Subject: Camera crawler for sewer surveys

Hello,

We hire out survey crews who inspect sewers from manholes. We need a wheeled camera crawler on a tether, about 300 a year, for pipes of 250 to 500 mm bore. The picture must be taken from the pipe's centre line in every size. Crews know the bore before they lower the crawler. Leave the running gear able to take a smaller wheel set later.

One person lowers it down the manhole and turns it into the pipe, so keep it under 13 kg and under 500 mm long when packed down, without the tether's plug. It should drive at 10 m/min or more, steer itself straight, and pull out 200 m of our 7 mm tether, which weighs 5 kg per 100 m.

The operator must be able to look square at any joint or branch, all round the pipe, without stopping to unwind. A full turn may take 15 seconds, and the view should swing at least 120 degrees to either side of straight ahead. It needs its own light, and a view of the tether when it backs out.

Our reel gives 48 V DC, 60 W continuous, with one data pair and one balanced video pair, through a six-pole plug. The stop button is on the reel. Our street receivers listen at 512 Hz, and must be able to find the crawler.

It works in sewage and grit, and is hosed down daily. We want IP68 to 10 m of water. Dead crawlers are winched out backwards, with up to 2.2 kN on the towing point. Crews also drop them the last few centimetres: one wheel, or the camera end, must take five times the crawler's weight.

We understand that you mill, turn and grind in house, and can call on the usual suppliers for sheet metal, welding, castings, forgings, gears, plastics, rubber, coatings and circuit boards.

Regards,
Survey fleet manager

# The design

**What the pipe and the crew ask**

1. **Load cases.** I allow 11.4 kg, so five times the weight is 11.4 × 9.81 × 5 = 560 N, on one wheel or on the camera head. The tether drags 10 kg × 9.81 × 0.4 = 39 N when all of it is out. The crawler grips with 11.4 × 9.81 × 0.6 = 67 N, so weight is useful up to the 13 kg limit.

2. **Width and wheels.** Four 115 mm wheels stand 168 mm apart along the pipe and 196 mm wide overall. Their bevelled tyres reach 97.5 mm from the middle at a radius of 42.5 mm, so they enter any bore above 2 × √(97.5² + 42.5²) = 213 mm.

**Getting the camera to the centre line**

3. **A parallelogram lift, set by hand.** A single arm would tilt the camera by as much as it swings. A motor would add a sealed drive for a height that is set once per pipe. Two pairs of stainless links, 224 mm between pivots, keep the head level from 0 to 60 degrees. The camera axis then stands 8 to 202 mm above the axles. A 250 mm pipe needs 36 mm and a 500 mm pipe 179 mm.

4. **Link length.** The folded head is wider than the 36 mm trough in the nose, so it must lie ahead of the body. Links of 198 mm would still reach the 500 mm centre, but would fold the head's lock ring into the nose. At 224 mm the ring clears the nose by 11 mm, and the valve cap on it by 3.

5. **Balance and lock.** Head, carrier and links weigh on the pivots with about 2 kg × 9.81 × 0.224 = 4.4 N m when level. A 180 N gas spring on a 15.6 mm arm gives back 2.8 N m. A disc-spring clamp holds the rest while a coach bolt is tightened in slotted quadrants. At 3.3 kN, four faces hold 4 × 0.15 × 3,300 × 0.016 = 32 N m. With the lift between its stops, a harder knock up or down slips the lock before the links bend.

**Pulling, steering and being pulled**

6. **Motors along the body.** An 84 mm gearmotor can't lie across a 46 mm bay. Two of 22 mm lie side by side, one for each side's wheels. Each drives the middle axle through a 2:1 bevel pair. Spur gears of 34 and 50 teeth carry the drive to the front and rear axles. Belts would need tensioners and more room. The bevel pinion has its own layshaft and two bearings, so the gearhead passes only torque.

7. **Torque.** Turning on the spot needs about 0.6 × 112 N × 84 mm = 5.6 N m, or 2.1 N m a side at the wheels. Each side has 2.85 N m rated and 3.7 peak. Rated torque pushes with 2 × 2.85 / 0.0575 = 99 N, so the tyres slip before the motors stall. At 44.1 rpm the speed is 16 m/min on the tyre's full diameter.

8. **Middle axles.** Their ends match the others and carry caps. Six wheels of under 84 mm could be fitted later.

9. **Winching.** There is no freewheel. A crawler dragged too fast turns its motors into generators, so a chopper and resistor hold their supply at 27 V. The tow eye's neck has (20 − 10) × 12 = 120 mm², which gives 18 MPa at 2.2 kN.

**Keeping sewage out**

10. **Gas inside.** Tractor, carrier and head are separate spaces, filled with dry gas at 0.5 bar, with relief valves at 0.7 bar. In tractor and head, a sensor shows a falling pressure before water enters, but only down to about 5 m, where the water's pressure equals the gas's. At 10 m the water still presses in by 0.5 bar, so the rotary seals face both ways. Axle seals run on hard chrome.

11. **Brass tractor.** Body, side covers and lid are C360 brass. It cuts cleanly, and weighs three times as much as aluminium, low down where it gives grip. Elevator base, carrier, head and wheels are mainly 6061, partly anodised, to keep the rest light.

**Looking all round without unwinding**

12. **Rotation.** The fork turns endlessly on two 6804 bearings round a slip ring. Its PTFE seal drags 2 × 0.2 N/mm × 251 mm × 0.1 × 40 mm = 0.4 N m, and the drive gives 1.4. A spring-loaded clutch slips at 2 N m. A knock of 560 N across the fork's tip puts 560 × 104 / 38 = 1.5 kN on a PTFE guide ring, or 4.8 MPa.

13. **Pan.** The camera block turns 135 degrees each way on two trunnions. A worm of 30:1 holds it without power. The drive gives 0.3 N m and its clutch is set to 0.42, so a blow turns the block instead of stripping teeth.

14. **Taking the head off.** The head plugs on one way only, by a key pin and six contacts, and a bronze ring draws it home by hand. It stays sealed when it is off.

**Bought parts and wiring**

Gearmotors, bevel gears, bearings, seals, gas spring, slip ring, cameras, valves, 512 Hz transmitter and tether socket are bought. Two boards in the tractor make 24 V and 12 V and drive the wheels. A head board drives both small motors and feeds the lamps. A polyurethane lead of 4.2 mm runs along the left rear link, with slack at both pivots.

**Making 300 a year**

- Milled: body, covers, lid, elevator base, carrier and camera block. They carry so many seats and seals that castings would still need most of the machining, and could leak gas through pores. Each cover's seats are bored in one holding, and the idler pins line the covers up with the body.
- Turned: axles, wheels, bushes and head housing. The fork is turned as a ball and then milled.
- Laser-cut: the links. The front pair is cranked on a brake, and the upper pivot holes are reamed afterwards.
- Hobbed: the wheel drive's spur gears, in 42CrMo4.
- Moulded: tyres only, in a mould that parts at the crown.

**Assembly and service**

1. On the bench, slide the gears and press the bearings onto the axles. Slide these into the body, add the idlers and close both side covers.
2. Fit bevel wheels and clips, then the rear-wall fittings.
3. Build bevel case, layshafts and motors as one unit, lift it through the belly, slide it 5.5 mm forward into mesh and screw it to the roof.
4. Add the boards. Build the elevator base with its spring, and screw it on.
5. Build the head from camera block to housing, and plug it onto the carrier.
6. Hang the carrier on the links, fit clamp and lock, and lay the lead.
7. Close the lid, fit the wheels, fill with gas and test under water.

In service, each wheel comes off with one M6 screw. At full lift a drift reaches both gas-spring pins.

**Check against the brief**

- Bore 250 to 500 mm, camera on centre: met, from 220 to 540 mm. In a 600 mm pipe it would sit 30 mm low.
- Packed length under 500 mm: met, 430 mm from lens bezel to transmitter.
- Mass under 13 kg: met by estimate. My budget was 10 kg; the pieces add up to about 11.4.
- 10 m/min: met, with 15.7 or more from about 270 mm bore up. In a 250 mm pipe the tyre rolls on its outer edge: 2π × 0.0425 × 44.1 = 11.8. That is why the gearheads are 84:1. At 103:1 the wheels would turn at 36 rpm and make only 9.6 there; the price is 18% less torque.
- Steering straight: each side has its own motor and encoder; to be tested.
- 200 m of tether: met on paper, 67 N of grip against 39. Grease and bends are to be tested.
- All-round view: met for looking square at the wall, endless, 11 seconds a turn. The swing of 120 degrees is met too. The block turns 135 each way, and the middle of the picture must pass the fork's own shoulder: 120 degrees needs 44 × tan 30° = 25.4 mm from the pan axis back to that shoulder, and it has 26. At 23 mm the shoulder would hide the middle past about 117.
- Own light: about 480 lm, to be tested. Rear view: a camera with its own LEDs is fitted 26 mm above the tether socket; how much of the tether it shows past the plug is to be tested.
- 512 Hz location: fitted; range to be tested.
- Six-pole plug with data and video pairs: fitted.
- 48 V, 60 W continuous: not met yet. Both wheel drivers at their limit take 2 × 1.36 A × 24 V = 65 W, so that can only be brief: the control board must then slow both sides until the crawler's total is down to 60 W. That limit isn't in the model yet.
- IP68 at 10 m, grit and daily hosing: to be tested.
- 2.2 kN tow: met at the eye, and 125 MPa in its two M4 screws, where 316 yields at about 205.
- 560 N on a wheel: missed. On the crown, the inner axle bearing takes 560 × 35 / 15.2 = 1.3 kN, about its static rating. On the tyre's outer edge it takes 560 × 55 / 15.2 = 2.0 kN, well above it. Both axle bearings must be larger, as the outer one then takes 560 × 70 / 15.2 = 2.6 kN, also above its rating; the room for them has to be worked out.
- 560 N on the head: missed for a blow from above with the lift folded. The two pairs of links are then only 14 mm apart in height and take 560 × 143 / 14 = 5.7 kN, more than the cranked pair stands. The front links must be thicker; how much has to be worked out at their bend, and it adds weight to the lift. Half of the 5.7 kN on each end of the carrier's 8 mm pivot pins, 6.5 mm outside the bush, bends them with 2,860 × 6.5 / 50 = 372 MPa. 316 would yield at about 205, so these pins are turned from 17-4PH, aged to yield at 725. Head-on and from the side: not shown; the stress at the front links' bend has to be worked out for these blows too, then tested.
- Smaller wheels: axle ends provided, wheels not designed.

The height can't be changed in the pipe, but crews know the bore beforehand. Weak spots that stay open: the carrier's gas space has no pressure sensor and needs one, or a gauge check before each job; the lift lead is exposed and needs a guard; scratched anodising beside brass will corrode, so those joints need an insulating layer; and the power electronics run near 100 °C at rated torque, by an estimate still to be tested. Their heat path to the brass must first be worked out against the parts' ratings.

To the buyer: the model that follows has neither the larger axle bearings, the thicker front links nor the 60 W limit yet. All three hold up its release.

design.py (build123d, millimetres) builds the pieces and their assembly, and ends with product, the parts list, where each made piece names the folder of its shop programs. Its other words: bodies: what moves as one, the first standing still; joins: how the copies of a body hold; joints: a tree, each at 0 in the pose drawn; stops: copies that meet at the end of a range; loops: pins that close a linkage; couples: gears, screws, belts and cables; rolls: how it runs on the floor; order: each copy with the way it comes from, and how far; show: about six seconds of the product at work; along: threaded on before the wire is fixed; yearly: how many are made in a year; spec: the ratings, loads, sizes and flows of such a product; drives: what moves each axis; tools: tool points with their payload; harnesses: wires and cables with their ends, holds and runs, cut to length. Part 1 of 4:

FILE: design.py
"""Tethered sewer crawler: brass tractor with two geared sides, hand-set elevator, pan-and-rotate camera head."""
import math
from dataclasses import dataclass

from build123d import *


X, Y, Z = Vector(1, 0, 0), Vector(0, 1, 0), Vector(0, 0, 1)
SIDES = (-1, 1)  # the crawler's right, then its left
COARSE = {1.6: 0.35, 2: 0.4, 2.5: 0.45, 3: 0.5, 4: 0.7, 5: 0.8, 6: 1}
POINT_ANGLE = 140
PRESS, SEAT_GRIP, RUN = 0.03, 0.01, 0.04  # interference of a press fit and of a bearing seat (M7, m5), play of a running fit
EDGE_BREAK = 0.3  # square edges that a hand meets are drawn sharp, and broken this much on the mill or by tumbling
GASKET, GASKET_SET = 0.5, 0.4  # flat gaskets of 50 Shore, free and squeezed
CORD, GROOVE_W, GROOVE_DEEP = 1.5, 2.1, 1.2  # static O-rings
RELIEF_BAR = 0.7  # tractor, carrier and head each hold dry gas at 0.5 bar behind a fill valve and a relief valve; tractor and head report their pressure


def polar(r, angle):
    return r * math.cos(math.radians(angle)), r * math.sin(math.radians(angle))


def circle_of(r, count, z, start=0):
    return [(*polar(r, start + 360 * k / count), z) for k in range(count)]


def four(x, y, z):
    return [(a * x, b * y, z) for a in SIDES for b in SIDES]


def oblong(x0, x1, y0, y1, r=0):
    return [(x0, y0, r), (x1, y0, r), (x1, y1, r), (x0, y1, r)]


def mirrored(half):
    return half + [(-c[0], *c[1:]) for c in half[::-1]]


def polygon(flats, count=6):
    return [polar(flats / 2 / math.cos(math.pi / count), 360 * k / count) for k in range(count)]


def ring_groove(r, root, middle):
    """Corners of an O-ring's groove in a turned section, in rising z."""
    return [(x, middle + s * GROOVE_W / 2) for s in SIDES for x in (r, root)[::-s]]


@dataclass
class Holes:
    """Like holes: their mouths, the way into the metal, and the depth of the full size.
    kind: drill, tap, ream, bottom (drilled, flat floor), flat (milled, flat floor) or seat (bored H7, flat floor). sink: 90 degree countersink."""
    name: str
    at: list
    way: Vector
    d: float
    depth: float
    kind: str = "drill"
    sink: float = 0
    fine: float = 0

    @property
    def pitch(self):
        return self.fine or COARSE[self.d]

    @property
    def pilot(self):
        """Size and depth of the drilled hole."""
        if self.kind == "tap":
            return round(20 * (self.d - self.pitch)) / 20, self.depth + 2 * self.pitch
        if self.kind == "ream":
            return round(self.d - 0.2, 1), self.depth + 0.6
        return self.d, self.depth


# ---- Tractor. Its origin is the middle of the front axle; y runs to the rear.
WHEEL_R = 57.5
MODULE, AXLE_TEETH, IDLER_TEETH, GEAR_W, BACKLASH = 1, 34, 50, 7, 0.08
GEAR_STEP = MODULE * (AXLE_TEETH + IDLER_TEETH) / 2
AXLES, IDLERS = [0, 2 * GEAR_STEP, 4 * GEAR_STEP], [GEAR_STEP, 3 * GEAR_STEP]
MID_AXLE, WHEELBASE = AXLES[1:]
BODY_X, BODY_Z, NOSE, TAIL, BODY_BEVEL = 38, 36, -29, 226, 4
STEPS = [(-17, 27), (-3, 31), (18, BODY_Z)]
BODY_SIDE = [(NOSE, 15), (NOSE, -19), (-12, -BODY_Z), (TAIL, -BODY_Z), (TAIL, BODY_Z), *STEPS[::-1]]
TROUGH_X, TROUGH_END, TROUGH_FLOOR, TROUGH_R, TROUGH_BLEND = 18, 23, -1, 5.5, 2
CHANNEL_X, CHANNEL_END, CHANNEL_FLOOR = 11.5, 17, -7
DECK_END, DECK_Z = 60, 33
BAY_X, BAY_FRONT, BAY_REAR, BAY_R, LEDGE_Z = 23, 28, 216, 8.5, -18.5
BAY_MOUTH, NOSE_ROOM = oblong(-BAY_X, BAY_X, 0, BAY_REAR, 4.5), oblong(-BAY_X, BAY_X, 0, BAY_FRONT - 3, 4.5)
FLANK, FLANK_FLOOR = oblong(195, 220, -24, 23, 5.5), 25.5  # open finger pockets aft of the covers
BAY_HALF = [(5, 41, 4), (5, BAY_FRONT, BAY_R), (BAY_X, BAY_FRONT, BAY_R), (BAY_X, 208, BAY_R), (13, 208, 2), (8, BAY_REAR, BAY_R)]
BAY = mirrored(BAY_HALF)
PAD_FRONT, PAD_Z = 58, 25  # the roof pad carries the bevel case and closes its top
CASE_FLOOR, SHIM, END_FLOAT = 29.5, 0.5, 0.3
JOURNAL_D, INNER_D, INNER_W, AXLE_D, OUTER_D, OUTER_W = 10, 22, 6, 15, 28, 7
JOURNAL_END = 24
# Both bearings are pressed onto their axle (k5) on the bench. The outer rings, whose load stands still, then slide into body and cover (H7),
# so no force of fitting passes through the balls; the floors of the two seats leave the axle its end float
JOURNAL_GRIP, SEAT_PLAY = 0.005, 0.01
CASE_R = [MODULE * teeth / 2 + 2 for teeth in (AXLE_TEETH, IDLER_TEETH)]
CASE_WAIST, SEAL_LAND, SUMP_FLOOR, SEAT_WALL, PIN_BOSS = 6, 2.1, 25, 1.5, 7
COVER_T, COVER_BEVEL, COVER_RELIEF, HEAD_SINK, LUG_TOP = 8, 2, 5.5, 3.2, 41
# Two lip seals stand back to back in each boss of the cover, with grease between them: one holds the gas, one the water.
# The boss's end wall retains and shields them, and makes a labyrinth with the wheel's hub
SEAL_D, SEAL_W, SEAL_END, SHIELD_PLAY = 22, 4, 16.3, 0.5
BOSS_FOOT_R, BOSS_FOOT, BOSS_R, BOSS_TOP = 17, 10, 13, 17.5
COVER_EDGE = [(-24, 17), (-24, -17), (-17, -24), (10, -24), (28, -32), (140, -32), (158, -24), (185, -24), (192, -17),
              (192, 17), (185, 24), (158, 24), (140, 32), (64, 32, 3.5), (58, LUG_TOP, 3), (35, LUG_TOP, 3), (35, 31.5, 3.5), (16, 24, 3.5), (-17, 24)]
COVER_SCREWS = [(y, s * z) for y, z in ((-17.5, 17.5), (15.5, 19.6), (MID_AXLE, 26), (152.5, 19.6), (185.5, 17.5)) for s in SIDES]
YOKE_EYE = (47, 35.5)
LUG_TAP = Holes("wear button on the lug", [(53.5, LUG_TOP, (COVER_T - COVER_BEVEL) / 2)], -Y, 3, 7.5, "tap")
LID_X, LID_FRONT, LID_T, LID_RELIEF, LID_BEVEL = BODY_X - BODY_BEVEL, -8, 3, 1, 0.8
LID_SCREWS = [(s * 29.5, y) for s in SIDES for y in (-2, *[22 + 38.5 * k for k in range(6)])]
MOTOR_X, MOTOR_D, MOTOR_L, MOTOR_FACE, BULKHEAD_T, MOTOR_LAND = 11.5, 22, 84, 114, 8, 4
BULKHEAD_Y = MOTOR_FACE - BULKHEAD_T
ROOFS = [(BAY_FRONT, PAD_FRONT, DECK_Z - 3), (BULKHEAD_Y, BAY_REAR, BODY_Z - 3)]  # from, to, height
MOTOR_SCREWS = circle_of(8.75, 4, 0, 45)
BEVEL_TEETH, PINION_TEETH, BEVEL_FACE, PINION_HEX, PINION_BACK = 30, 15, 5, 6, 17
# Each bevel pinion sits on a layshaft between a 695 and a 6800 bearing; the gearhead's shaft floats in its socket and passes only torque.
# The inner rings are pressed onto ground seats; the outer rings slide into the bevel case (H7), and the end float lies between the nose seat's floor and the bulkhead.
# The layshaft's z counts to the rear from the middle axle
NOSE_D, NOSE_RACE_D, NOSE_RACE_W, NOSE_AT, TAIL_D, TAIL_RACE_D, TAIL_RACE_W = 5, 13, 4, -26, 10, 19, 5
LAYSHAFT_END, LAYSHAFT_FLOAT, SOCKET_DEEP, MOTOR_SHAFT_L, MOTOR_FLAT = MOTOR_FACE - MID_AXLE - 2.5, 0.1, 7.8, 10, 2.5
NOSE_GRIP = 0.008  # m5 on the small seat
NOSE_R, TAIL_R = (NOSE_D + NOSE_GRIP) / 2, (TAIL_D + SEAT_GRIP) / 2
LAYSHAFT = [(0, NOSE_AT), (NOSE_R, NOSE_AT, -0.3), (NOSE_R, NOSE_AT + NOSE_RACE_W), (2.95, NOSE_AT + NOSE_RACE_W), (2.95, 10), (3.4, 10.5),
            (3.4, PINION_BACK), (TAIL_R, PINION_BACK, -0.3), (TAIL_R, LAYSHAFT_END, -0.4), (0, LAYSHAFT_END)]
LAYSHAFT_FLATS, MOTOR_SOCKET = (PINION_HEX - RUN, 10, PINION_BACK), [polar(3.03, 33), 3.03, (-3.03, 0), 3.03, polar(3.03, -33)]
SOCKET_PILOT = Holes("pilot for the socket", [(0, 0, LAYSHAFT_END)], -Z, 2 * MOTOR_FLAT, SOCKET_DEEP + 0.4)
# The bevel case holds the layshafts, and shuts each greased mesh in a trough away from the boards. It goes in SLIDE_IN to the rear of its place
UNIT_X, UNIT_FRONT, UNIT_SOLE, RIB_X, MESH_R, SLIDE_IN = BAY_X - 0.1, 55, -17.3, 4.8, 16.1, 5.5
BEVEL_CASE = [(UNIT_FRONT, UNIT_SOLE), (95, UNIT_SOLE), (BULKHEAD_Y, -12.5), (BULKHEAD_Y, PAD_Z), (UNIT_FRONT, PAD_Z)]
MESH_ROOM = oblong(MID_AXLE - SLIDE_IN - MESH_R, MID_AXLE + MESH_R, -MESH_R, PAD_Z + 20, MESH_R)
ROOF_SCREWS, ROOF_SCREW_Z, BULKHEAD_SCREWS, BULKHEAD_PINS = (68, 88), -13, [(0, -9.5), (0, 19)], [(s * 18, 13) for s in SIDES]
RESISTOR_Z, RESISTOR_T, RESISTOR_LEGS = 20, 3.2, -16  # the brake resistor lies on the bevel case's front
POWER_SCREWS = [(0, 33), (-18.5, 115.5), (18.5, 115.5)]
CONTROL_SCREWS = [(s * 18.5, y) for s in SIDES for y in (124, 211.5)]
BOARD_T = 1.6
POWER_EDGE = [(-22, 29, 4), (22, 29, 4), (22, 44, 1), (18, 44, 1.5), (18, 51, 1.5), (22, 51, 1), (22, 119, 4), (-22, 119, 4)]
CONTROL_EDGE = [(-22, 120.5, 2), (22, 120.5, 2), (22, 215, 4), (14, 215, 1), (14, 197, 3), (-14, 197, 3), (-14, 215, 1), (-22, 215, 4)]
PORT_X, PORT_Z, VALVE_PITCH, NOSE_ROOF = 18, -11, 0.75, -10
VALVE_WELL, VALVE_WELL_D, VALVE_BODY, VALVE_TIP, TYRE_THREAD, TYRE_PITCH = 4, 14.6, 11, 9, 7.7, 0.794  # stem ISO 4570 8V1, 8 long
SOCKET_Z, GLAND_AT, SONDE_AT, TOW_Z, TOW_X, TOW_FOOT, TOW_T = 0, (18, 21), (-18, 21), -24, 16, 7, 12  # rear wall
ELBOW_OFF, SONDE_STEM = 7, 8
# The rear camera stands out of the rear wall over the tether, which it sees at every lift. Its shoulder squeezes an O-ring in a recess
REAR_EYE_Z, REAR_EYE_L, REAR_EYE_M, REAR_EYE_STEM, REAR_EYE_RECESS = 26, 22, 8, 10, 11.8
BASE_SCREWS = [(s * 27, y) for s in SIDES for y in (104, 197)]
BODY_HOLES = [
    *[h for s in SIDES for h in (
        Holes("bearing seats", [(s * CASE_FLOOR, y, 0) for y in AXLES], X * -s, INNER_D + SEAT_PLAY, CASE_FLOOR - JOURNAL_END, "seat", INNER_D + 0.6),
        Holes("axle ways", [(s * JOURNAL_END, y, 0) for y in AXLES], X * -s, 19, 1.5, "flat"),
        Holes("idler pins", [(s * CASE_FLOOR, y, 0) for y in IDLERS], X * -s, 7.98, 8, "ream", 8.6),
        Holes("cover screws", [(s * BODY_X, y, z) for y, z in COVER_SCREWS], X * -s, 3, 6.5, "tap"))],
    Holes("lid screws", [(x, y, -BODY_Z) for x, y in LID_SCREWS], Z, 3, 8, "tap"),
    Holes("board screws", [(x, y, LEDGE_Z) for x, y in POWER_SCREWS[:1] + CONTROL_SCREWS[1::2]], Z, 2.5, 5.5, "tap"),
    Holes("base screws", [(x, y, BODY_Z) for x, y in BASE_SCREWS], -Z, 4, 8.5, "tap"),
    Holes("valve well", [(-PORT_X, NOSE, PORT_Z)], Y, VALVE_WELL_D, VALVE_WELL, "flat"),
    Holes("fill valve", [(-PORT_X, NOSE + VALVE_WELL, PORT_Z)], Y, 8, VALVE_BODY + 1.5, "tap", fine=VALVE_PITCH),
    Holes("relief valve's head", [(PORT_X, NOSE, PORT_Z)], Y, 11.5, 2, "flat"),
    Holes("relief valve", [(PORT_X, NOSE + 2, PORT_Z)], Y, 6, VALVE_BODY + 2, "tap"),
    Holes("gas ways", [(s * PORT_X, NOSE, PORT_Z) for s in SIDES], Y, 5, 31),
    Holes("tether socket", [(0, TAIL, SOCKET_Z)], -Y, 14, 12.5, "tap", fine=1),
    Holes("lead gland", [(GLAND_AT[0], TAIL, GLAND_AT[1])], -Y, 8, 12.5, "tap", fine=1),
    Holes("sonde", [(SONDE_AT[0], TAIL, SONDE_AT[1])], -Y, 10, SONDE_STEM + 2, "tap", fine=1),
    Holes("wire ways", [(x, TAIL, z) for x, z in (GLAND_AT, SONDE_AT)], -Y, 6, 22),
    Holes("rear camera's seal", [(0, TAIL, REAR_EYE_Z)], -Y, REAR_EYE_RECESS, GROOVE_DEEP, "flat"),
    Holes("rear camera", [(0, TAIL, REAR_EYE_Z)], -Y, REAR_EYE_M, 12.5, "tap", fine=1),
    Holes("tow screws", [(s * TOW_X, TAIL, TOW_Z) for s in SIDES], -Y, 4, 6.1, "tap")]
PAD_HOLES = Holes("roof screws", [(0, y, PAD_Z) for y in ROOF_SCREWS], Z, 4, 8.1, "tap")
COVER_HOLES = [
    Holes("bearing seats", [(y, 0, 0) for y in AXLES], Z, OUTER_D + SEAT_PLAY, COVER_T, "seat", OUTER_D + 0.6),
    Holes("seal seats", [(y, 0, COVER_T) for y in AXLES], Z, SEAL_D, SEAL_END - COVER_T, "seat", SEAL_D + 1),
    Holes("axle ways", [(y, 0, SEAL_END) for y in AXLES], Z, AXLE_D + SHIELD_PLAY, BOSS_TOP - SEAL_END + 0.3, "flat"),
    Holes("idler pins", [(y, 0, 0) for y in IDLERS], Z, 8.02, 4.5, "seat", 8.6),
    Holes("screw heads", [(y, z, COVER_T) for y, z in COVER_SCREWS], -Z, 6, HEAD_SINK, "flat"),
    Holes("screws", [(y, z, 0) for y, z in COVER_SCREWS], Z, 3.4, 6),
    Holes("eye for the lowering yoke", [(*YOKE_EYE, 0)], Z, 5, 8.5)]
LID_HOLES = [Holes("screws", [(x, y, -LID_T) for x, y in LID_SCREWS], Z, 3.4, 4.5, sink=6.72)]
BULKHEAD_SIDE = [(BULKHEAD_Y, LEDGE_Z), (128, LEDGE_Z), (128, -13), (MOTOR_FACE, -13), (MOTOR_FACE, 28), (BULKHEAD_Y, 28)]
BULKHEAD_HOLES = [
    Holes("motor pilots", [(s * MOTOR_X, MOTOR_FACE, 0) for s in SIDES], -Y, 12, BULKHEAD_T + 1, "ream", 12.6),
    Holes("motor screws", [(s * MOTOR_X + x, MOTOR_FACE, z) for s in SIDES for x, z, _ in MOTOR_SCREWS], -Y, 2.7, BULKHEAD_T + 0.5),
    Holes("case screws", [(x, MOTOR_FACE, z) for x, z in BULKHEAD_SCREWS], -Y, 3.4, BULKHEAD_T + 0.5),
    Holes("dowels", [(x, MOTOR_FACE, z) for x, z in BULKHEAD_PINS], -Y, 3.02, BULKHEAD_T + 1, "ream"),
    Holes("room for the inner rings", [(s * MOTOR_X, BULKHEAD_Y, 0) for s in SIDES], Y, 16, BULKHEAD_T - MOTOR_LAND, "flat"),
    Holes("motor screw heads", [(s * MOTOR_X + x, BULKHEAD_Y, z) for s in SIDES for x, z, _ in MOTOR_SCREWS], Y, 4.9, BULKHEAD_T - MOTOR_LAND, "flat"),
    Holes("board screws", [(x, y, LEDGE_Z) for x, y in POWER_SCREWS[1:] + CONTROL_SCREWS[::2]], Z, 2.5, 6.5, "tap")]
BEVEL_CASE_HOLES = [
    Holes("tail bearings", [(s * MOTOR_X, BULKHEAD_Y, 0) for s in SIDES], -Y, TAIL_RACE_D + SEAT_PLAY, 13, "seat", TAIL_RACE_D + 0.6),
    Holes("nose bearings", [(s * MOTOR_X, MID_AXLE + NOSE_AT + 7, 0) for s in SIDES], -Y, NOSE_RACE_D + SEAT_PLAY, 7 + LAYSHAFT_FLOAT, "seat"),
    Holes("bulkhead screws", [(x, BULKHEAD_Y, z) for x, z in BULKHEAD_SCREWS], -Y, 3, 9, "tap"),
    Holes("dowels", [(x, BULKHEAD_Y, z) for x, z in BULKHEAD_PINS], -Y, 2.98, 7, "ream", 3.5),
    Holes("ways for the drift", [(s * MOTOR_X, UNIT_FRONT, 0) for s in SIDES], Y, 11, 3.5),
    Holes("resistor screw", [(0, UNIT_FRONT, RESISTOR_Z)], Y, 3, 6.5, "tap"),
    Holes("roof screw heads", [(0, y, UNIT_SOLE) for y in ROOF_SCREWS], Z, 7.5, ROOF_SCREW_Z - UNIT_SOLE, "flat"),
    Holes("roof screws", [(0, y, ROOF_SCREW_Z) for y in ROOF_SCREWS], Z, 4.5, PAD_Z - ROOF_SCREW_Z + 0.5)]
TOW_NECK = 10
TOW_EDGE = mirrored([(21, 0), (21, TOW_FOOT, 1), (TOW_NECK, TOW_FOOT, 2.2), (TOW_NECK, 24, 9.5)])
TOW_HOLES = [Holes("eye", [(0, 14, TOW_T / 2)], -Z, 10, TOW_T + 0.5, sink=11),
             Holes("screws", [(s * TOW_X, 0, 0) for s in SIDES], Y, 4.5, TOW_FOOT + 0.5)]

# ---- Axles and wheels. Their z is the distance from the tractor's middle plane.
GEAR_HEX, WHEEL_HEX, BEVEL_HEX = 11, 11, 8
HEX_PLAY, BEVEL_PLAY = 0.1, 0.14  # across the flats, in a broached hub and in the bought bevel wheel; torque centres them
GEAR_AT, OUTER_AT, SKIRT_AT, HUB_AT, AXLE_END, BEVEL_AT = JOURNAL_END + INNER_W + SHIM, BODY_X + COVER_T - END_FLOAT - OUTER_W, BODY_X + BOSS_FOOT + 0.7, BODY_X + BOSS_TOP + 1, 67.5, 17
# The seals run on hard chrome of 65 HRC. A cone, 2.5 smaller at its tip, leads their lips onto the track and then seats the hub
TRACK_AT, CHROME, CONE_ANGLE, HEX_R = BODY_X + COVER_T, 0.04, 30, 6.25
TRACK_D = AXLE_D - 0.02  # h8: the outer bearing passes over the track without scoring it
INNER_SEAT_R, OUTER_SEAT_R = ((d + JOURNAL_GRIP) / 2 for d in (JOURNAL_D, AXLE_D))


def hub_cone(r):
    return r, HUB_AT + (AXLE_D / 2 - r) / math.tan(math.radians(CONE_ANGLE))


AXLE_OUTER = [(INNER_SEAT_R, JOURNAL_END, -0.3), (INNER_SEAT_R, GEAR_AT), (HEX_R, GEAR_AT, -0.3), (HEX_R, GEAR_AT + GEAR_W),
              (8.75, GEAR_AT + GEAR_W), (8.75, OUTER_AT), (OUTER_SEAT_R, OUTER_AT), (OUTER_SEAT_R, TRACK_AT), (TRACK_D / 2, TRACK_AT),
              hub_cone(TRACK_D / 2), hub_cone(HEX_R), (HEX_R, AXLE_END, -0.6), (0, AXLE_END)]
STUB_AXLE = [(0, JOURNAL_END), *AXLE_OUTER]
CLIP_ROOT, CLIP_GROOVE, CLIP_T, CLIP_LAND = 3.8, 0.9, 0.8, (BEVEL_HEX - BEVEL_PLAY) / 2  # DIN 471 groove for 8
DRIVE_AXLE = [(0, BEVEL_AT - 2), (CLIP_LAND, BEVEL_AT - 2, -0.3), (CLIP_LAND, BEVEL_AT - CLIP_GROOVE), (CLIP_ROOT, BEVEL_AT - CLIP_GROOVE), (CLIP_ROOT, BEVEL_AT),
              (4.5, BEVEL_AT), (4.5, JOURNAL_END), *AXLE_OUTER]
AXLE_FLATS = [(GEAR_HEX - HEX_PLAY, GEAR_AT, GEAR_AT + GEAR_W), (WHEEL_HEX - HEX_PLAY, hub_cone(HEX_R)[1], AXLE_END)]
BEVEL_FLATS = (BEVEL_HEX - BEVEL_PLAY, BEVEL_AT, JOURNAL_END)
AXLE_TAP = Holes("wheel screw", [(0, 0, AXLE_END)], -Z, 6, 11, "tap")
IDLER_BORE = 11
IDLER_HOLES, GEAR_HOLES = (Holes("lightening holes", circle_of(r, 6, GEAR_W, 30), -Z, d, GEAR_W + 1) for r, d in ((14.5, 11.5), (10.2, 5.5)))
IDLER_BUSH = oblong((8 + RUN + PRESS) / 2, (IDLER_BORE + PRESS) / 2, CASE_FLOOR + 0.1, BODY_X - 0.1, -0.3)
TYRE_AT, RIM_SEAT, DISC_AT, WHEEL_OUT = 75, 81, 92, 98
RIM_R, FLANGE_R, FLANGE_T, DISC_R, WELL_R, PILOT_R, BOLT_R, DISC_SINK = 36, 43, 2, 41, 14, 16, 26, 4
WELL_AT, WASHER_T = AXLE_END + 0.5, 3  # the hub is longer than its hexagon, so the wheel screw clamps it on the axle's cone
SKIRT = [hub_cone(AXLE_D / 2), (BOSS_R + 0.5, HUB_AT), (BOSS_R + 0.5, SKIRT_AT, -0.4)]
CAP_BORE, CAP_HOLE = 13, 6.4  # a cap gives each middle axle the same labyrinth while it has no wheel
AXLE_CAP = [(CAP_HOLE / 2, WELL_AT), (CAP_BORE / 2, WELL_AT), hub_cone(CAP_BORE / 2), *SKIRT, (15, SKIRT_AT), (15, HUB_AT + 1.2), (8.5, HUB_AT + 3.5),
            (8.5, WELL_AT + WASHER_T, -1), (CAP_HOLE / 2, WELL_AT + WASHER_T)]
SPACER = [hub_cone(WHEEL_HEX / 2), *SKIRT, (17, SKIRT_AT), (17, 50), (31.5, 68), (31.5, RIM_SEAT, -0.5),
          (PILOT_R - RUN / 2, RIM_SEAT), (PILOT_R - RUN / 2, DISC_AT + 1.5, -0.4), (WELL_R, DISC_AT + 1.5), (WELL_R, WELL_AT), (WHEEL_HEX / 2, WELL_AT)]
RIM = [(PILOT_R, RIM_SEAT, -0.5), (34, RIM_SEAT), (34, TYRE_AT, -0.5), (FLANGE_R, TYRE_AT, -0.5), (FLANGE_R, TYRE_AT + FLANGE_T),
       (RIM_R, TYRE_AT + FLANGE_T), (RIM_R, DISC_AT, -0.8), (PILOT_R, DISC_AT)]
DISC = [(WELL_R, DISC_AT + 2), (PILOT_R, DISC_AT + 2), (PILOT_R, DISC_AT, -0.3), (DISC_R, DISC_AT, -0.5), (DISC_R, WHEEL_OUT, -1.5), (WELL_R, WHEEL_OUT, -0.5)]
CROWN_END, BEVEL_END = (WHEEL_R, 80.5), (42.5, 97.5)  # the rubber meets the wall before the disc in every pipe that the wheels go into
TYRE = [(RIM_R, TYRE_AT + FLANGE_T), (FLANGE_R, TYRE_AT + FLANGE_T), (FLANGE_R, TYRE_AT - 1), (WHEEL_R, TYRE_AT - 1, 2), (*CROWN_END, 4),
        BEVEL_END, (DISC_R, BEVEL_END[1]), (DISC_R, DISC_AT), (RIM_R, DISC_AT)]
TREADS, TREAD_GAP, TREAD_DEEP = 36, 3.5, 3.5
SPACER_HOLES = [Holes("disc screws", circle_of(BOLT_R, 6, RIM_SEAT), -Z, 3, 8, "tap"),
                Holes("lightening holes", circle_of(23.5, 6, RIM_SEAT, 30), -Z, 12, 11.5)]
RIM_HOLES = [Holes("disc screws", circle_of(BOLT_R, 6, DISC_AT), -Z, 3.4, 11.5),
             Holes("lightening holes", circle_of(24, 6, DISC_AT, 30), -Z, 13, 11.5)]
DISC_HOLES = [Holes("screw heads", circle_of(BOLT_R, 6, WHEEL_OUT), -Z, 6.5, DISC_SINK, "flat"),
              Holes("screws", circle_of(BOLT_R, 6, WHEEL_OUT - DISC_SINK), -Z, 3.4, 2.5),
              Holes("lightening pockets", circle_of(BOLT_R, 6, DISC_AT, 30), Z, 17, DISC_SINK, "flat")]
VALVE_CAP = [(0, 0), (7, 0, -0.3), (7, 9), 11, (0, 11.5)]
CAP_TAP = Holes("valve thread", [(0, 0, 0)], Z, TYRE_THREAD, 8.1, "tap", fine=TYRE_PITCH)

# ---- Elevator, in the tractor's frame. Links lie along their own x, from the lower pivot.
LINK_L, LINK_W, LINK_T, LINK_X, EYE_R = 224, 12, 4, 23, 7.5
LIFT, LIFT_MAX = 42, 60
FRONT_PIVOT, PIVOT_STEP = (180, 48), (34, 14)
REAR_PIVOT = (FRONT_PIVOT[0] + PIVOT_STEP[0], FRONT_PIVOT[1] + PIVOT_STEP[1])
LOCK_ARM, LOCK_ANGLE, LOCK_SLOT, QUADRANT_R, QUADRANT_SPARE = 16, 245, 7, 22.5, 30
SQUARE_L, SQUARE_ROOM_D, SQUARE_ROOM = 4, 9.5, 1  # the bolt's square neck (DIN 603: up to 4.6 long, 9.2 over its corners) ends free in the friction bush's counterbore
LOCK_AT = tuple(Vector(REAR_PIVOT) + Vector(polar(LOCK_ARM, LOCK_ANGLE)))[:2]
JOG, JOG_AT, JOG_ANGLE, JOG_R = 8, 38, 13, 6
JOG_END = JOG_AT + JOG / math.tan(math.radians(JOG_ANGLE))
BAR_AT, BAR_W, WEB_AT, WEB_W, BAR_T, BAR_PITCH = 130, 16, 166, 24, 6, 9
PIN_D, PIN_END_D, BUSH_D, SHAFT_D, SHAFT_HEX, SHAFT_BUSH_D = 8, 6, 10, 10, 8, 12
HUMP_X, HUMP_TOP, HUMP_NOSE, HUMP_ROUND, FLANGE_X, FLANGE_TOP, BOSS_X = 17.5, 73.5, 70, 3, 32, 39, 28
BASE_END = TAIL - BODY_BEVEL
HUMP = [(-8, HUMP_NOSE, 9.5), (8, HUMP_NOSE, 9.5), (HUMP_X, 116, 20), (HUMP_X, BASE_END, 3.5), (-HUMP_X, BASE_END, 3.5), (-HUMP_X, 116, 20)]
FLANGE_HALF = [(14, 62, 15), (20, 90, 8.5), (FLANGE_X, 98, 6), (FLANGE_X, BASE_END, 6)]
BASE_FLANGE = mirrored(FLANGE_HALF)
SPRING_FOOT, CRANK_L, CRANK_LEAD, CRANK_W, CLEVIS = (94, 59), 17.5, 60, 14.6, 4.4
CRANK_HUB, CRANK_EYE, CLEVIS_AT, SLOT_X, SLOT_TOP, SLOT_END = 8, 4, 9.5, 7.5, 71.5, 195
SPRING_ROOM = mirrored([(SLOT_X, HUMP_NOSE + 2.5, 7), (SLOT_X, 110, 5.5), (13, 120, 5.5), (13, SLOT_END, 5.5)])
DRAIN, DRAIN_TOP = oblong(-6, 6, SLOT_END - 10, BASE_END + 10), BODY_Z + 4  # the spring room drains and is hosed out to the rear


def crank_pin(lift):
    y, z = polar(CRANK_L, 180 - CRANK_LEAD - lift)
    return Vector(0, FRONT_PIVOT[0] + y, FRONT_PIVOT[1] + z)


# The gas spring is changed at full lift, where it is all but open: a drift reaches both its pins through the hump
ANCHOR_L = 24
BASE_HOLES = [
    Holes("screws", [(x, y, FLANGE_TOP) for x, y in BASE_SCREWS], -Z, 4.5, 3.5, sink=8.96),
    Holes("shaft bushes", [(BOSS_X, *FRONT_PIVOT)], -X, SHAFT_BUSH_D, 2 * BOSS_X + 1, "ream", 12.6),
    Holes("friction bushes", [(HUMP_X, *p) for p in (REAR_PIVOT, LOCK_AT)], -X, 8, 2 * HUMP_X + 1, "ream", 8.6),
    *[Holes("spot face in the blend", [(s * (x + HUMP_ROUND), *p)], X * -s, 2 * EYE_R + 0.6, HUMP_ROUND, "flat") for s in SIDES for x, p in ((BOSS_X, FRONT_PIVOT), (HUMP_X, LOCK_AT))],
    Holes("spring pin", [(15, *SPRING_FOOT)], -X, 4, 30, "ream"),
    Holes("way for the crank pin and its drift", [crank_pin(LIFT_MAX) + X * HUMP_X], -X, 5, 2 * HUMP_X + 1)]
CRANK_HOLES = [Holes("shaft", [(0, 0, CRANK_W / 2)], -Z, SHAFT_D, CRANK_W + 0.5, "ream", 10.6),
               Holes("spring pin", [(CRANK_L, 0, CRANK_W / 2)], -Z, 4, CRANK_W + 0.5, "ream")]
CROSS_PIN = Holes("cross pin", [(-CRANK_HUB, 0, 0)], X, 3, 20, "ream")
SHAFT_X = LINK_X + JOG
SHAFT_END, PIN_END = SHAFT_X + LINK_T - 0.2, LINK_X + LINK_T - 0.2
LIFT_SHAFT = [(0, -SHAFT_END), ((SHAFT_D - RUN) / 2, -SHAFT_END, -0.8), ((SHAFT_D - RUN) / 2, SHAFT_END, -0.8), (0, SHAFT_END)]
SHAFT_FLATS = [(SHAFT_HEX - HEX_PLAY, SHAFT_X, SHAFT_END), (SHAFT_HEX - HEX_PLAY, -SHAFT_END, -SHAFT_X)]
SHAFT_TAPS = [Holes("end screw", [(0, 0, s * SHAFT_END)], Z * -s, 4, 8.5, "tap") for s in SIDES]
PIVOT_PIN = [(0, -PIN_END), ((PIN_END_D - RUN) / 2, -PIN_END, -0.3), ((PIN_END_D - RUN) / 2, -LINK_X), ((PIN_D - RUN) / 2, -LINK_X, -0.3),
             ((PIN_D - RUN) / 2, LINK_X, -0.3), ((PIN_END_D - RUN) / 2, LINK_X), ((PIN_END_D - RUN) / 2, PIN_END, -0.3), (0, PIN_END)]
PIN_TAPS = [Holes("end screw", [(0, 0, s * PIN_END)], Z * -s, 4, 8.5, "tap") for s in SIDES]
REAR_LINK_HOLES = [Holes("clamp bolt", [(0, 0, LINK_T)], -Z, 6.1, 5),
                   Holes("pivot", [(LINK_L, 0, LINK_T)], -Z, PIN_END_D, 5, "ream"),
                   *[Holes("web screws, countersunk for either hand", [(WEB_AT + s * BAR_PITCH / 2, 0, z) for s in SIDES], way, 3.4, 5, sink=6.72) for z, way in ((LINK_T, -Z), (0, Z))]]
FRONT_LINK_HOLES = [Holes("pilot for the hexagon", [(0, 0, JOG + LINK_T)], -Z, SHAFT_HEX, 5),
                    Holes("pivot", [(LINK_L, 0, LINK_T)], -Z, PIN_END_D, 5, "ream"),
                    Holes("bar screws", [(BAR_AT + s * BAR_PITCH / 2, 0, LINK_T) for s in SIDES], -Z, 3.4, 5, sink=6.72)]
BAR_HOLES = [Holes("link screws", [(k * BAR_PITCH / 2, 0, s * LINK_X) for k in SIDES], Z * -s, 3, 7, "tap") for s in SIDES]
CLAMP_DISCS, CLAMP_DISC_T, CLAMP_CONE = 3, 0.7, 0.1  # nested disc springs, 0.3 of cone when free: 1.8 kN, for 4 N m of friction
LEAD_D = 4.2

# ---- Carrier. Its origin is the middle of the front upper pivot.
CARRIER_X, CARRIER_TOP, CARRIER_FACE, CARRIER_BACK, CARRIER_TAIL, CARRIER_BEVEL, SIDE_T = 16, 31, 4, 44, 62, 2.5, 3
CARRIER_SPLIT, CARRIER_FOOT = CARRIER_X - SIDE_T - GASKET_SET, TROUGH_FLOOR - FRONT_PIVOT[1]
HEAD_DROP, BROW_ANGLE, BROW_FOOT, BROW_R, BUSH_FLANGE, TUBE_D, LIP_Y = 40, 55, (0.5, 9.5), 10, 2.5, 14, -3.5
BROW = Vector(0, *polar(1, BROW_ANGLE))
BROW_OUT, VALVE_AT = X.cross(BROW), Vector(0, *BROW_FOOT) + BROW * 13
BROW_TOP = BROW_FOOT[0] + (CARRIER_TOP - BROW_FOOT[1]) / math.tan(math.radians(BROW_ANGLE))
BROW_LINE = [BROW_FOOT, (BROW_TOP, CARRIER_TOP), (CARRIER_TAIL + 3, CARRIER_TOP)]
HEEL_FROM, HEEL_WAY = Vector(PIVOT_STEP) + Vector(polar(BAR_T / 2, -90 - LIFT_MAX)), Vector(polar(1, -LIFT_MAX))  # the link web lands on the heel at full lift
HEEL = [tuple(HEEL_FROM + HEEL_WAY * along)[:2] for along in (56, (CARRIER_BACK - HEEL_FROM.X) / HEEL_WAY.X)]
CHIN_ANGLE = 45  # the slant under the heel takes the carrier's fill valve
CHIN_OUT, CHIN_FOOT = Vector(0, *polar(1, CHIN_ANGLE - 90)), (HEEL[0][0] - (HEEL[0][1] - CARRIER_FOOT) / math.tan(math.radians(CHIN_ANGLE)), CARRIER_FOOT)
FILL_AT = (Vector(0, *CHIN_FOOT) + Vector(0, *HEEL[0])) / 2
CARRIER_SIDE = [(CARRIER_FACE, CARRIER_FOOT), (*CHIN_FOOT, 2), (*HEEL[0], 2), (*HEEL[1], 5.5), (CARRIER_BACK, 16, 5.5), (CARRIER_TAIL, 16, 1),
                (CARRIER_TAIL, CARRIER_TOP, 1), (BROW_TOP, CARRIER_TOP, BROW_R), (*BROW_FOOT, 5.5), (LIP_Y, 8), (LIP_Y, -8.5), (CARRIER_FACE, -13, 5.5)]
DUCT_R, SIDE_PLAY = 4.2, 0.4
DUCT = [(*c, DUCT_R) for c in ((17.5, 27), (14, 14), (14, -22), (20, -30), (20, -45), (29, -45), (42, -22), (36, -7), (23, 2), (23, 14), (27, 27))]
SIDE_SEAT = [(-4, -26), (-4, -56), (68, -56), (68, 5.7), (25.7, 5.7, 8.2), (25.7, 22.3, 8.2), (39, 22.3, DUCT_R), (39, 38), (1, 38), (1, 24),
             (8, 3, 3), (8, -8, 3)]  # the cover clears both pivots, so it comes off with the links on
DUCT_FLOOR, VALVE_SINK, LEAD_AT = -10, 2.5, (0, 3)
CARRIER_SCREWS = [(10, -13), (9.5, -29), (35, -44), (46.5, -22), (39, -2), (30.5, 25.5), (10, 13)]
STEM_D, STEM_L, STEM_ROOT, STEM_DOG, STEM_BORE = 14, 16, 6.2, 10, 7  # the head coupling's stem, with an O-ring in its undercut; a dog screw clocks and retains it
SKID_AT, SKID_X, SKID_L, SKID_T, SKID_PITCH = 41, 9, 24, 2, 10
CARRIER_HOLES = [
    Holes("cross tube", [(CARRIER_X, 0, 0)], -X, TUBE_D, 2 * CARRIER_X + 1, "ream"),
    Holes("pivot bushes", [(CARRIER_X, *PIVOT_STEP)], -X, BUSH_D, 2 * CARRIER_X + 1, "ream", 10.6),
    Holes("cover screws", [(CARRIER_SPLIT, y, z) for y, z in CARRIER_SCREWS], -X, 2.5, 5.5, "tap"),
    Holes("coupling's seal", [(0, CARRIER_FACE, -HEAD_DROP)], Y, 2 * (STEM_ROOT + GROOVE_DEEP), GROOVE_W, "flat", 15.4),
    Holes("head coupling", [(0, CARRIER_FACE, -HEAD_DROP)], Y, STEM_D, 18.5, "ream"),
    Holes("coupling screw", [(CARRIER_SPLIT, CARRIER_FACE + STEM_DOG, -HEAD_DROP)], -X, 4, 7.5, "tap"),
    Holes("valve well", [FILL_AT], -CHIN_OUT, VALVE_WELL_D, VALVE_WELL, "flat"),
    Holes("fill valve", [FILL_AT - CHIN_OUT * VALVE_WELL], -CHIN_OUT, 8, VALVE_BODY + 1.5, "tap", fine=VALVE_PITCH),
    Holes("gas way", [FILL_AT - CHIN_OUT * VALVE_WELL], -CHIN_OUT, 4, 18),
    Holes("lead gland", [(LEAD_AT[0], CARRIER_BACK, LEAD_AT[1])], -Y, 8, 7, "tap", fine=1),
    Holes("lead way", [(LEAD_AT[0], CARRIER_BACK, LEAD_AT[1])], -Y, 6, 23),
    Holes("skid screws", [(s * SKID_PITCH / 2, SKID_AT, CARRIER_TOP) for s in SIDES], -Z, 2.5, 5, "tap"),
    Holes("valve face", [VALVE_AT], -BROW_OUT, 15.5, VALVE_SINK, "flat"),
    Holes("relief valve", [VALVE_AT - BROW_OUT * VALVE_SINK], -BROW_OUT, 8, 8, "tap", fine=VALVE_PITCH)]
SIDE_HOLES = [Holes("screws", [(y, z, SIDE_T) for y, z in CARRIER_SCREWS], -Z, 2.7, 3.3, sink=5.6)]
SKID_HOLES = [Holes("screws", [(s * SKID_PITCH / 2, 0, SKID_T) for s in SIDES], -Z, 2.9, 3, sink=5.6)]


def flanged(bore, d, length, flange):
    """Section of a pressed bush, with z = 0 under its flange. Pressing closes its bore to size."""
    inside, outside = (bore + PRESS) / 2, (d + PRESS) / 2
    return [(inside, -length), (outside, -length, -0.3), (outside, 0), (EYE_R, 0), (EYE_R, flange, -0.3), (inside, flange, -0.3)]


PIVOT_BUSH = flanged(PIN_D, BUSH_D, 10, BUSH_FLANGE)
CROSS_TUBE = oblong(BUSH_D / 2, (TUBE_D - RUN) / 2, -CARRIER_X, CARRIER_X, -0.3)
SHAFT_BUSH = flanged(SHAFT_D, SHAFT_BUSH_D, 10, SHAFT_X - BOSS_X - 0.1)
FRICTION_BORE, FRICTION_FACE = 6.05, LINK_X - HUMP_X
FRICTION_BUSH = [*flanged(FRICTION_BORE, 8, 8, FRICTION_FACE)[:-1], (SQUARE_ROOM_D / 2, FRICTION_FACE), (SQUARE_ROOM_D / 2, FRICTION_FACE - SQUARE_ROOM),
                 ((FRICTION_BORE + PRESS) / 2, FRICTION_FACE - SQUARE_ROOM, -0.3)]
PIVOT_SPACER = oblong(PIN_D / 2 + 0.05, EYE_R, CARRIER_X + BUSH_FLANGE + 0.1, LINK_X, -0.3)

# ---- Head. Its origin is where its two axes cross; z runs to the rear and y is the pan axis.
HEAD_END, COLLAR_T, HEAD_ROLL, PAN_MAX = 99.5, 4.5, 5, 135
HEAD_R, BALL_Z, FORK_TIP, SEAM_Z, SPIGOT_R, FORK_BACK, SPINDLE_R = 44, 9, -31, 28, 40, 44, 38
# The roll seal's stainless case is pressed and bonded into the housing, and grips harder in the cold: over 300 N against 45 N of gas thrust.
# Its two PTFE lips, one to the gas and one to the water, run on the fork's fine-turned, hard-anodised spigot:
# 0.2 N/mm each at a friction of 0.1 drag 0.4 N m, and PTFE doesn't stick after standing
ROLL_SEAL_R, ROLL_SEAL_Z, ROLL_SEAL_W, ROLL_SEAL_GRIP, SEAL_WEB_R, SEAL_CASE_R = 42.5, 29, 6, 0.08, 42, 41.3
# A guide strip behind the seal bears knocks on the nose, 38 ahead of the neck bearings: 550 N press it with 4.7 MPa, and leave the bearings 1 kN of their 4.9
GUIDE_Z, GUIDE_W, GUIDE_T, GUIDE_R, GUIDE_LAND = 38.1, 4, 1.5, SPIGOT_R + 1.55, SPIGOT_R + 0.5
GUIDE_GROOVE = (GUIDE_R, GUIDE_Z - GUIDE_W / 2 - 0.1, GUIDE_Z + GUIDE_W / 2 + 0.1)
RAMP_Z, RAMP_ANGLE, RIM_H = 40.7, 20, 1.5  # the spindle's web centres the lips, 78.5 across when free, and this ramp spreads them from 76.5
RIM_Z = FORK_BACK + RIM_H
FORK = [(0, FORK_TIP), (math.sqrt(HEAD_R ** 2 - (BALL_Z - FORK_TIP) ** 2), FORK_TIP), HEAD_R, (HEAD_R, BALL_Z), (HEAD_R, SEAM_Z, -0.8),
        (SPIGOT_R, SEAM_Z), (SPIGOT_R, RAMP_Z, 3), (SPIGOT_R - (RIM_Z - RAMP_Z) * math.tan(math.radians(RAMP_ANGLE)), RIM_Z),
        (SPINDLE_R, RIM_Z), (SPINDLE_R, FORK_BACK), (0, FORK_BACK)]
GAP_Y, SHOULDER_Z, SHOULDER_BLEND, SWING_R, SWING_BLEND, CHEEK_R = 19.5, 26, 4, 37.5, 6.5, 37.4  # the camera looks past the shoulder at 120 degrees
SWING_Y = GAP_Y - 0.05  # the hollow's cutter stays off the finished cheeks
CHEEK_EDGE = [(-CHEEK_R, BALL_Z), CHEEK_R, (0, BALL_Z - CHEEK_R), CHEEK_R, (CHEEK_R, BALL_Z), (CHEEK_R, 17, 8.5), (50, 30), (-50, 30), (-CHEEK_R, 17, 8.5)]
PLATE_TILT, PLATE_FROM, PLATE_BALL, PLATE_R, PLATE_END, PLATE_LAND = 20, 35.5, 44.4, 26, 16, 1.2
PLATE_SCREWS = [(s * x, y) for s in SIDES for x, y in ((14, -14), (19.5, 4))]
WEAR_PLATE = [(0, 0), (PLATE_R, 0), (PLATE_R, math.sqrt(PLATE_BALL ** 2 - PLATE_R ** 2) - PLATE_FROM), PLATE_BALL, (0, PLATE_BALL - PLATE_FROM)]
PLATE_HOLES = [Holes("screw heads", [(x, y, 6) for x, y in PLATE_SCREWS], -Z, 4.3, 6 - PLATE_LAND, "flat"),
               Holes("screws", [(x, y, PLATE_LAND) for x, y in PLATE_SCREWS], -Z, 2.2, 1.7),
               Holes("room for the clutch", [(0, 0, 0)], Z, 23, 4.5, "flat")]
CHEEK_POCKET, CHEEK_FLOOR, PAN_BORE, TRUNNION_D, PAN_RACE = (-8.6, 16, -9, 9), 26, 12, 8, 26.8
FINE_MODULE, WORM_TEETH, WORM_D, WORM_Y, WORM_W, WORM_SPAN = 0.5, 30, 7, 28.6, 3, (-3.4, 4.4)
WORM_LEAD, WORM_X = math.pi * FINE_MODULE, (FINE_MODULE * WORM_TEETH + WORM_D) / 2
WORM_HELIX, WORM_ROOT, WORM_TIP, WORM_GAP = math.degrees(math.atan(FINE_MODULE / WORM_D)), WORM_D / 2 - 1.25 * FINE_MODULE, WORM_D / 2 + FINE_MODULE, 0.37
# The worm floats on the motor's D shaft, with 0.08 of backlash. It runs in a bush in the fork and in the motor's brass sleeve, which take its thrust too
WORM_NOSE, WORM_END, WORM_TAIL, WORM_WALL, WORM_JOURNAL, WORM_BUSH_D, WORM_BUSH_L = -6.8, 10.2, 11.7, -4, 2, 4, 3
WORM = [(0, WORM_NOSE), ((WORM_JOURNAL - RUN) / 2, WORM_NOSE, -0.3), ((WORM_JOURNAL - RUN) / 2, WORM_SPAN[0]), (WORM_TIP, WORM_SPAN[0]), (WORM_TIP, WORM_SPAN[1]),
        (2.7, WORM_SPAN[1]), (2.7, 6.8), (WORM_TIP, 6.8), (WORM_TIP, WORM_END), (2.5 - RUN / 2, WORM_END), (2.5 - RUN / 2, WORM_TAIL, -0.2), (0, WORM_TAIL)]
WORM_BORE, WORM_SOCKET, SMALL_FLAT = Holes("pilot for the socket", [(-0.25, 0, WORM_TAIL)], -Z, 2.45, 4.8), 3.9, 1
GEAR_POCKET = [(CHEEK_POCKET[0], CHEEK_POCKET[2], 4.5), (8, CHEEK_POCKET[2], 4.5), (8, WORM_WALL), (CHEEK_POCKET[1], WORM_WALL, 4.5), *oblong(*CHEEK_POCKET, 4.5)[2:]]
SMALL_D, SMALL_L, SMALL_WALL, SMALL_LAND = 12, 34, 3.5, 1.8  # head gearmotors and the walls that carry them
SLEEVE_D, SLEEVE_Z, SLEEVE_SCREW_Z, SLEEVE_SPOT_X = 14, WORM_END + 0.1, 39, 25.3
PAN_MOTOR_Z = SLEEVE_Z + SMALL_WALL
# Slip clutch: three disc springs in series, each with 0.35 of cone when free, press the worm wheel between the trunnion and a keyed plate with about 500 N.
# The nut is set until the greased faces slip at 0.42 N m, and locked
CLUTCH_D, CLUTCH_PITCH, CLUTCH_SINK, CLUTCH_FLAT, WHEEL_Y = 5, 0.5, 1.3, 2, WORM_Y - WORM_W / 2
CLUTCH_DISCS, CLUTCH_DISC_D, CLUTCH_DISC_T, CLUTCH_CONE, CLUTCH_PLATE_T = 3, 12, 0.6, 0.12, 0.8
CLUTCH_FACE, CLUTCH_STACK = WHEEL_Y + CLUTCH_SINK, [WHEEL_Y + WORM_W + CLUTCH_PLATE_T + k * (CLUTCH_DISC_T + CLUTCH_CONE) for k in range(CLUTCH_DISCS + 1)]
CLUTCH_THREAD, CLUTCH_TOP = 32, 36.2
WORM_WHEEL = [(5.4, 0), *[(FINE_MODULE * (WORM_TEETH + 2) / 2, z) for z in (0, WORM_W)], *[((CLUTCH_D + RUN) / 2, z) for z in (WORM_W, CLUTCH_SINK)], (5.4, CLUTCH_SINK)]
STOP_R, STOP_W, STOP_FLOOR, STOP_TOP = 12.5, 3, 16.4, 28.9  # a dog in a slot stops the camera 2 degrees past its range
RING_TEETH, ROLL_TEETH, RING_W, ROLL_ANGLE = 100, 20, 4, -110
ROLL_ORBIT = FINE_MODULE * (RING_TEETH + ROLL_TEETH) / 2
ROLL_AT = polar(ROLL_ORBIT, ROLL_ANGLE)
# A bronze bridge carries the roll pinion's outer journal. It lies about the pinion's axis, with x pointing outward
BRIDGE_EDGE, BRIDGE_SPAN, BRIDGE_UNDER, BRIDGE_H, BRIDGE_BORE, BRIDGE_SCREW, BRIDGE_LAND = oblong(-3.7, 3.7, -13, 13, 3.5), 6.3, 5.5, 8, 5, 9.6, 5
BRIDGE_HOLES = [Holes("journal", [(0, 0, BRIDGE_H)], -Z, BRIDGE_BORE, 4, "ream"),
                Holes("screw heads", [(0, s * BRIDGE_SCREW, BRIDGE_H) for s in SIDES], -Z, 4.3, BRIDGE_H - BRIDGE_LAND, "flat"),
                Holes("screws", [(0, s * BRIDGE_SCREW, BRIDGE_LAND) for s in SIDES], -Z, 2.2, BRIDGE_LAND + 0.5)]

ROLL_PINION = [(0, 0), *[(FINE_MODULE * (ROLL_TEETH + 2) / 2, z) for z in (0, RING_W)], ((BRIDGE_BORE - RUN) / 2, RING_W), ((BRIDGE_BORE - RUN) / 2, 7, -0.3), (0, 7)]
SMALL_SCREWS, D_BORE = circle_of(4.6, 2, 0), [polar(1.5, 47), 1.5, (-1.5, 0), 1.5, polar(1.5, -47)]
SLEEVE = [(2.5, 0), (SMALL_D / 2 + 0.05, 0), (SMALL_D / 2 + 0.05, PAN_MOTOR_Z - FORK_BACK), ((SLEEVE_D - RUN) / 2, PAN_MOTOR_Z - FORK_BACK),
          ((SLEEVE_D - RUN) / 2, SMALL_WALL, -0.3), (2.5, SMALL_WALL)]
SLEEVE_HOLES = [Holes("motor screw heads", [(x, y, SMALL_WALL) for x, y, _ in SMALL_SCREWS], -Z, 3.2, SMALL_WALL - SMALL_LAND, "flat"),
                Holes("motor screws", [(x, y, SMALL_LAND) for x, y, _ in SMALL_SCREWS], -Z, 1.8, 2.3),
                Holes("dog", [(-SLEEVE_D / 2, 0, PAN_MOTOR_Z - SLEEVE_SCREW_Z)], X, 2.1, 2)]
WEB_Z, WEB_BACK, LEG_X, HOUSING_FLOOR, NECK_BEARINGS, NECK_D, NUT_Z, NECK_END = 59, 62.5, 27.5, 68, (69, 76), 20, 83, 88
SLIP_D, SLIP_Z, SLIP_L = 12.5, 67, 20
SPINDLE = [(0, FORK_BACK), (SPINDLE_R - RUN / 2, FORK_BACK, -0.5), (SPINDLE_R - RUN / 2, WEB_BACK - 2), (SPINDLE_R - 1, WEB_BACK), (11.75, WEB_BACK), (11.75, NECK_BEARINGS[0]),
           (NECK_D / 2, NECK_BEARINGS[0]), (NECK_D / 2, NUT_Z - 1), (9.2, NUT_Z - 1), (9.2, NUT_Z + 1), (NECK_D / 2, NUT_Z + 1), (NECK_D / 2, NECK_END, -0.7),
           (SLIP_D / 2, NECK_END, -0.3), (SLIP_D / 2, SLIP_Z), (5, SLIP_Z), (5, WEB_Z - 2), (0, WEB_Z - 2)]
SPINDLE_NUT = [(NECK_D / 2, NUT_Z), (11.75, NUT_Z), (11.75, NUT_Z + 0.5), (12.7, NUT_Z + 0.5, -0.3), (12.7, NECK_END, -0.3), (NECK_D / 2, NECK_END)]
NUT_NOTCHES, NOTCH_FLOOR = [n for s in SIDES for n in (oblong(s * 11, s * 17, -2, 2, 1.6), oblong(-2, 2, s * 11, s * 17, 1.6))], NUT_Z + 2  # for a peg socket
LEG_SCREWS, HEAD_BOARD_SCREWS, HEAD_BOARD_Z = (32, 9), (22, 16), FORK_BACK + 2
HEAD_BOARD_EDGE = oblong(-26, 26, -20, 20, 3)
VENT_X, VENT_EAR, VENT_TURN, VENT_T, VENT_H = 35.5, 8, 15, 1.2, 3
VENT_SCREWS = [(s * VENT_X + x, y, SHOULDER_Z) for s in SIDES for x, y, _ in circle_of(VENT_EAR, 2, 0, 90 + VENT_TURN)]
VENT_HOLES = [Holes("screws", circle_of(VENT_EAR, 2, VENT_T, 90), -Z, 1.8, 1.7)]
STUD_ANGLES, STUD_Z, STUD_D, STUD_FLOOR, STUD_T = (45, 135), 15, 14, 41.5, 3
WEAR_STUD = [(1.35, 0), (STUD_D / 2 - 0.1, 0), (STUD_D / 2 - 0.1, STUD_T - 0.8), (4, STUD_T), (2.8, STUD_T), (1.35, STUD_T - 1.45)]


def cheek(s, lift=0):
    """The sloping seat of the upper (1) or lower (-1) wear plate: its y runs to the rear."""
    normal = Vector(0, s * math.cos(math.radians(PLATE_TILT)), -math.sin(math.radians(PLATE_TILT)))
    return Plane(Z * BALL_Z + normal * (PLATE_FROM - GASKET_SET + lift), X * -s, normal)


def stud(angle, r=STUD_FLOOR):
    return Plane((*polar(r, angle), STUD_Z), Z, (*polar(1, angle), 0))


MOTOR_WELL, MOTOR_WELL_Z, WIRE_WAY = oblong(-17, 17, -35.5, -21.5, 6.9), 14, (8, -30)
FORK_HOLES = [
    Holes("pan bearings and seals", [(0, CHEEK_FLOOR, 0)], -Y, PAN_BORE - SEAT_GRIP, 2 * CHEEK_FLOOR + 1, "ream", 12.6),
    Holes("lower bearing's lead-in", [(0, -CHEEK_FLOOR, 0)], Y, PAN_BORE - 0.2, 1, sink=12.6),
    Holes("pan stop's way", [(-STOP_R, 42, 0)], -Y, 4.3, 12, "flat"),
    Holes("pan stop", [(-STOP_R, 30, 0)], -Y, 4, 12.2, "tap"),
    Holes("pan motor's sleeve", [(WORM_X, WORM_Y, FORK_BACK)], -Z, SLEEVE_D, FORK_BACK - SLEEVE_Z, "seat", 14.6),
    Holes("worm", [(WORM_X, WORM_Y, SLEEVE_Z)], -Z, 9, SLEEVE_Z - WORM_WALL, "bottom"),
    Holes("worm bush", [(WORM_X, WORM_Y, WORM_WALL)], -Z, WORM_BUSH_D - 2 * SEAT_GRIP, WORM_BUSH_L + 0.1, "ream"),
    Holes("spot face for the sleeve screw", [(SLEEVE_SPOT_X + 6, WORM_Y, SLEEVE_SCREW_Z)], -X, 5.5, 6, "flat"),
    Holes("sleeve screw", [(SLEEVE_SPOT_X, WORM_Y, SLEEVE_SCREW_Z)], -X, 3, 8.8, "tap"),
    Holes("camera wires", [(*WIRE_WAY, MOTOR_WELL_Z)], -Z, 7, 7),
    Holes("spindle screws", four(*LEG_SCREWS, FORK_BACK), -Z, 3, 7.5, "tap"),
    Holes("board screws", four(*HEAD_BOARD_SCREWS, FORK_BACK), -Z, 2.5, 5.5, "tap"),
    Holes("purge ports", [(s * VENT_X, 0, FORK_BACK) for s in SIDES], -Z, 2.5, 18.5),
    *[Holes("plate screws", [cheek(s).from_local_coords(p) for p in PLATE_SCREWS], -cheek(s).z_dir, 2, 5.2, "tap") for s in SIDES],
    *[h for a in STUD_ANGLES for h in (Holes("stud seat", [stud(a, HEAD_R).origin], -stud(a).z_dir, STUD_D, HEAD_R - STUD_FLOOR, "flat"),
                                       Holes("stud screw", [stud(a).origin], -stud(a).z_dir, 2.5, 6, "tap"))]]
FORK_JIG_HOLES = [Holes("vent screws", VENT_SCREWS, Z, 1.6, 4, "tap")]
SPINDLE_HOLES = [Holes("screws", four(*LEG_SCREWS, FORK_BACK), Z, 3.4, 19),
                 Holes("purge ports", [(s * VENT_X, 0, FORK_BACK) for s in SIDES], Z, 2.5, 19),
                 Holes("bridge screws", [Vector(*ROLL_AT, WEB_BACK) + Vector(polar(s * BRIDGE_SCREW, ROLL_ANGLE + 90)) for s in SIDES], -Z, 2, 4.5, "tap"),
                 Holes("motor pilot", [(*ROLL_AT, WEB_Z)], Z, 5, 4.5, "ream"),
                 Holes("motor screw heads", [(ROLL_AT[0] + x, ROLL_AT[1] + y, WEB_BACK) for x, y, _ in SMALL_SCREWS], -Z, 3.2, SMALL_WALL - SMALL_LAND, "flat"),
                 Holes("motor screws", [(ROLL_AT[0] + x, ROLL_AT[1] + y, WEB_Z) for x, y, _ in SMALL_SCREWS], Z, 1.8, 3)]
FACETS, FACET_FLATS, FACET_END = 16, 88.4, 62
# The head plugs onto the coupling one way only: a pin finds its hole, then a ring turned by hand draws it home, and six contacts meet.
# The bronze ring runs greased on a hard-anodised M45 x 1.5 thread, and its skirt closes on an O-ring that keeps grit out of it
COUPLING_R, THROAT_R, THROAT_PITCH, THROAT_THREAD, THREAD_RELIEF, SKIRT_R, SKIRT_SEAL = 15, 22.5, 1.5, 92, 2.5, 23, 87.5
KEY_R, KEY_D, KEY_L = 18, 2.5, 12
CONTACT_D, CONTACT_Z, CONTACT_KEY, PLUG_L, CONTACTS = 8, 99, (2, 4.8), 10, circle_of(2.3, 6, 0)
PLUG_Z, NECK_SHOULDER = CONTACT_Z + 0.3, 13
# The head stays sealed when it is off: the stem plate closes its throat behind a circlip, with one O-ring outside and one round the slip ring's potted socket
PLATE_FRONT, PLATE_SEAL, PLATE_Z, PLATE_BACK, PLATE_BOSS, PLATE_FLAT = 88.4, 90.2, 91.8, 93, (8, 95), 13.6
SOCKET_R, SOCKET_SEAT, SOCKET_FLOAT = 6.25, 92, 0.3
THROAT_CLIP_T, THROAT_GROOVE = 1.2, (15.7, PLATE_BACK, PLATE_BACK + 1.3)  # DIN 472 groove for 30
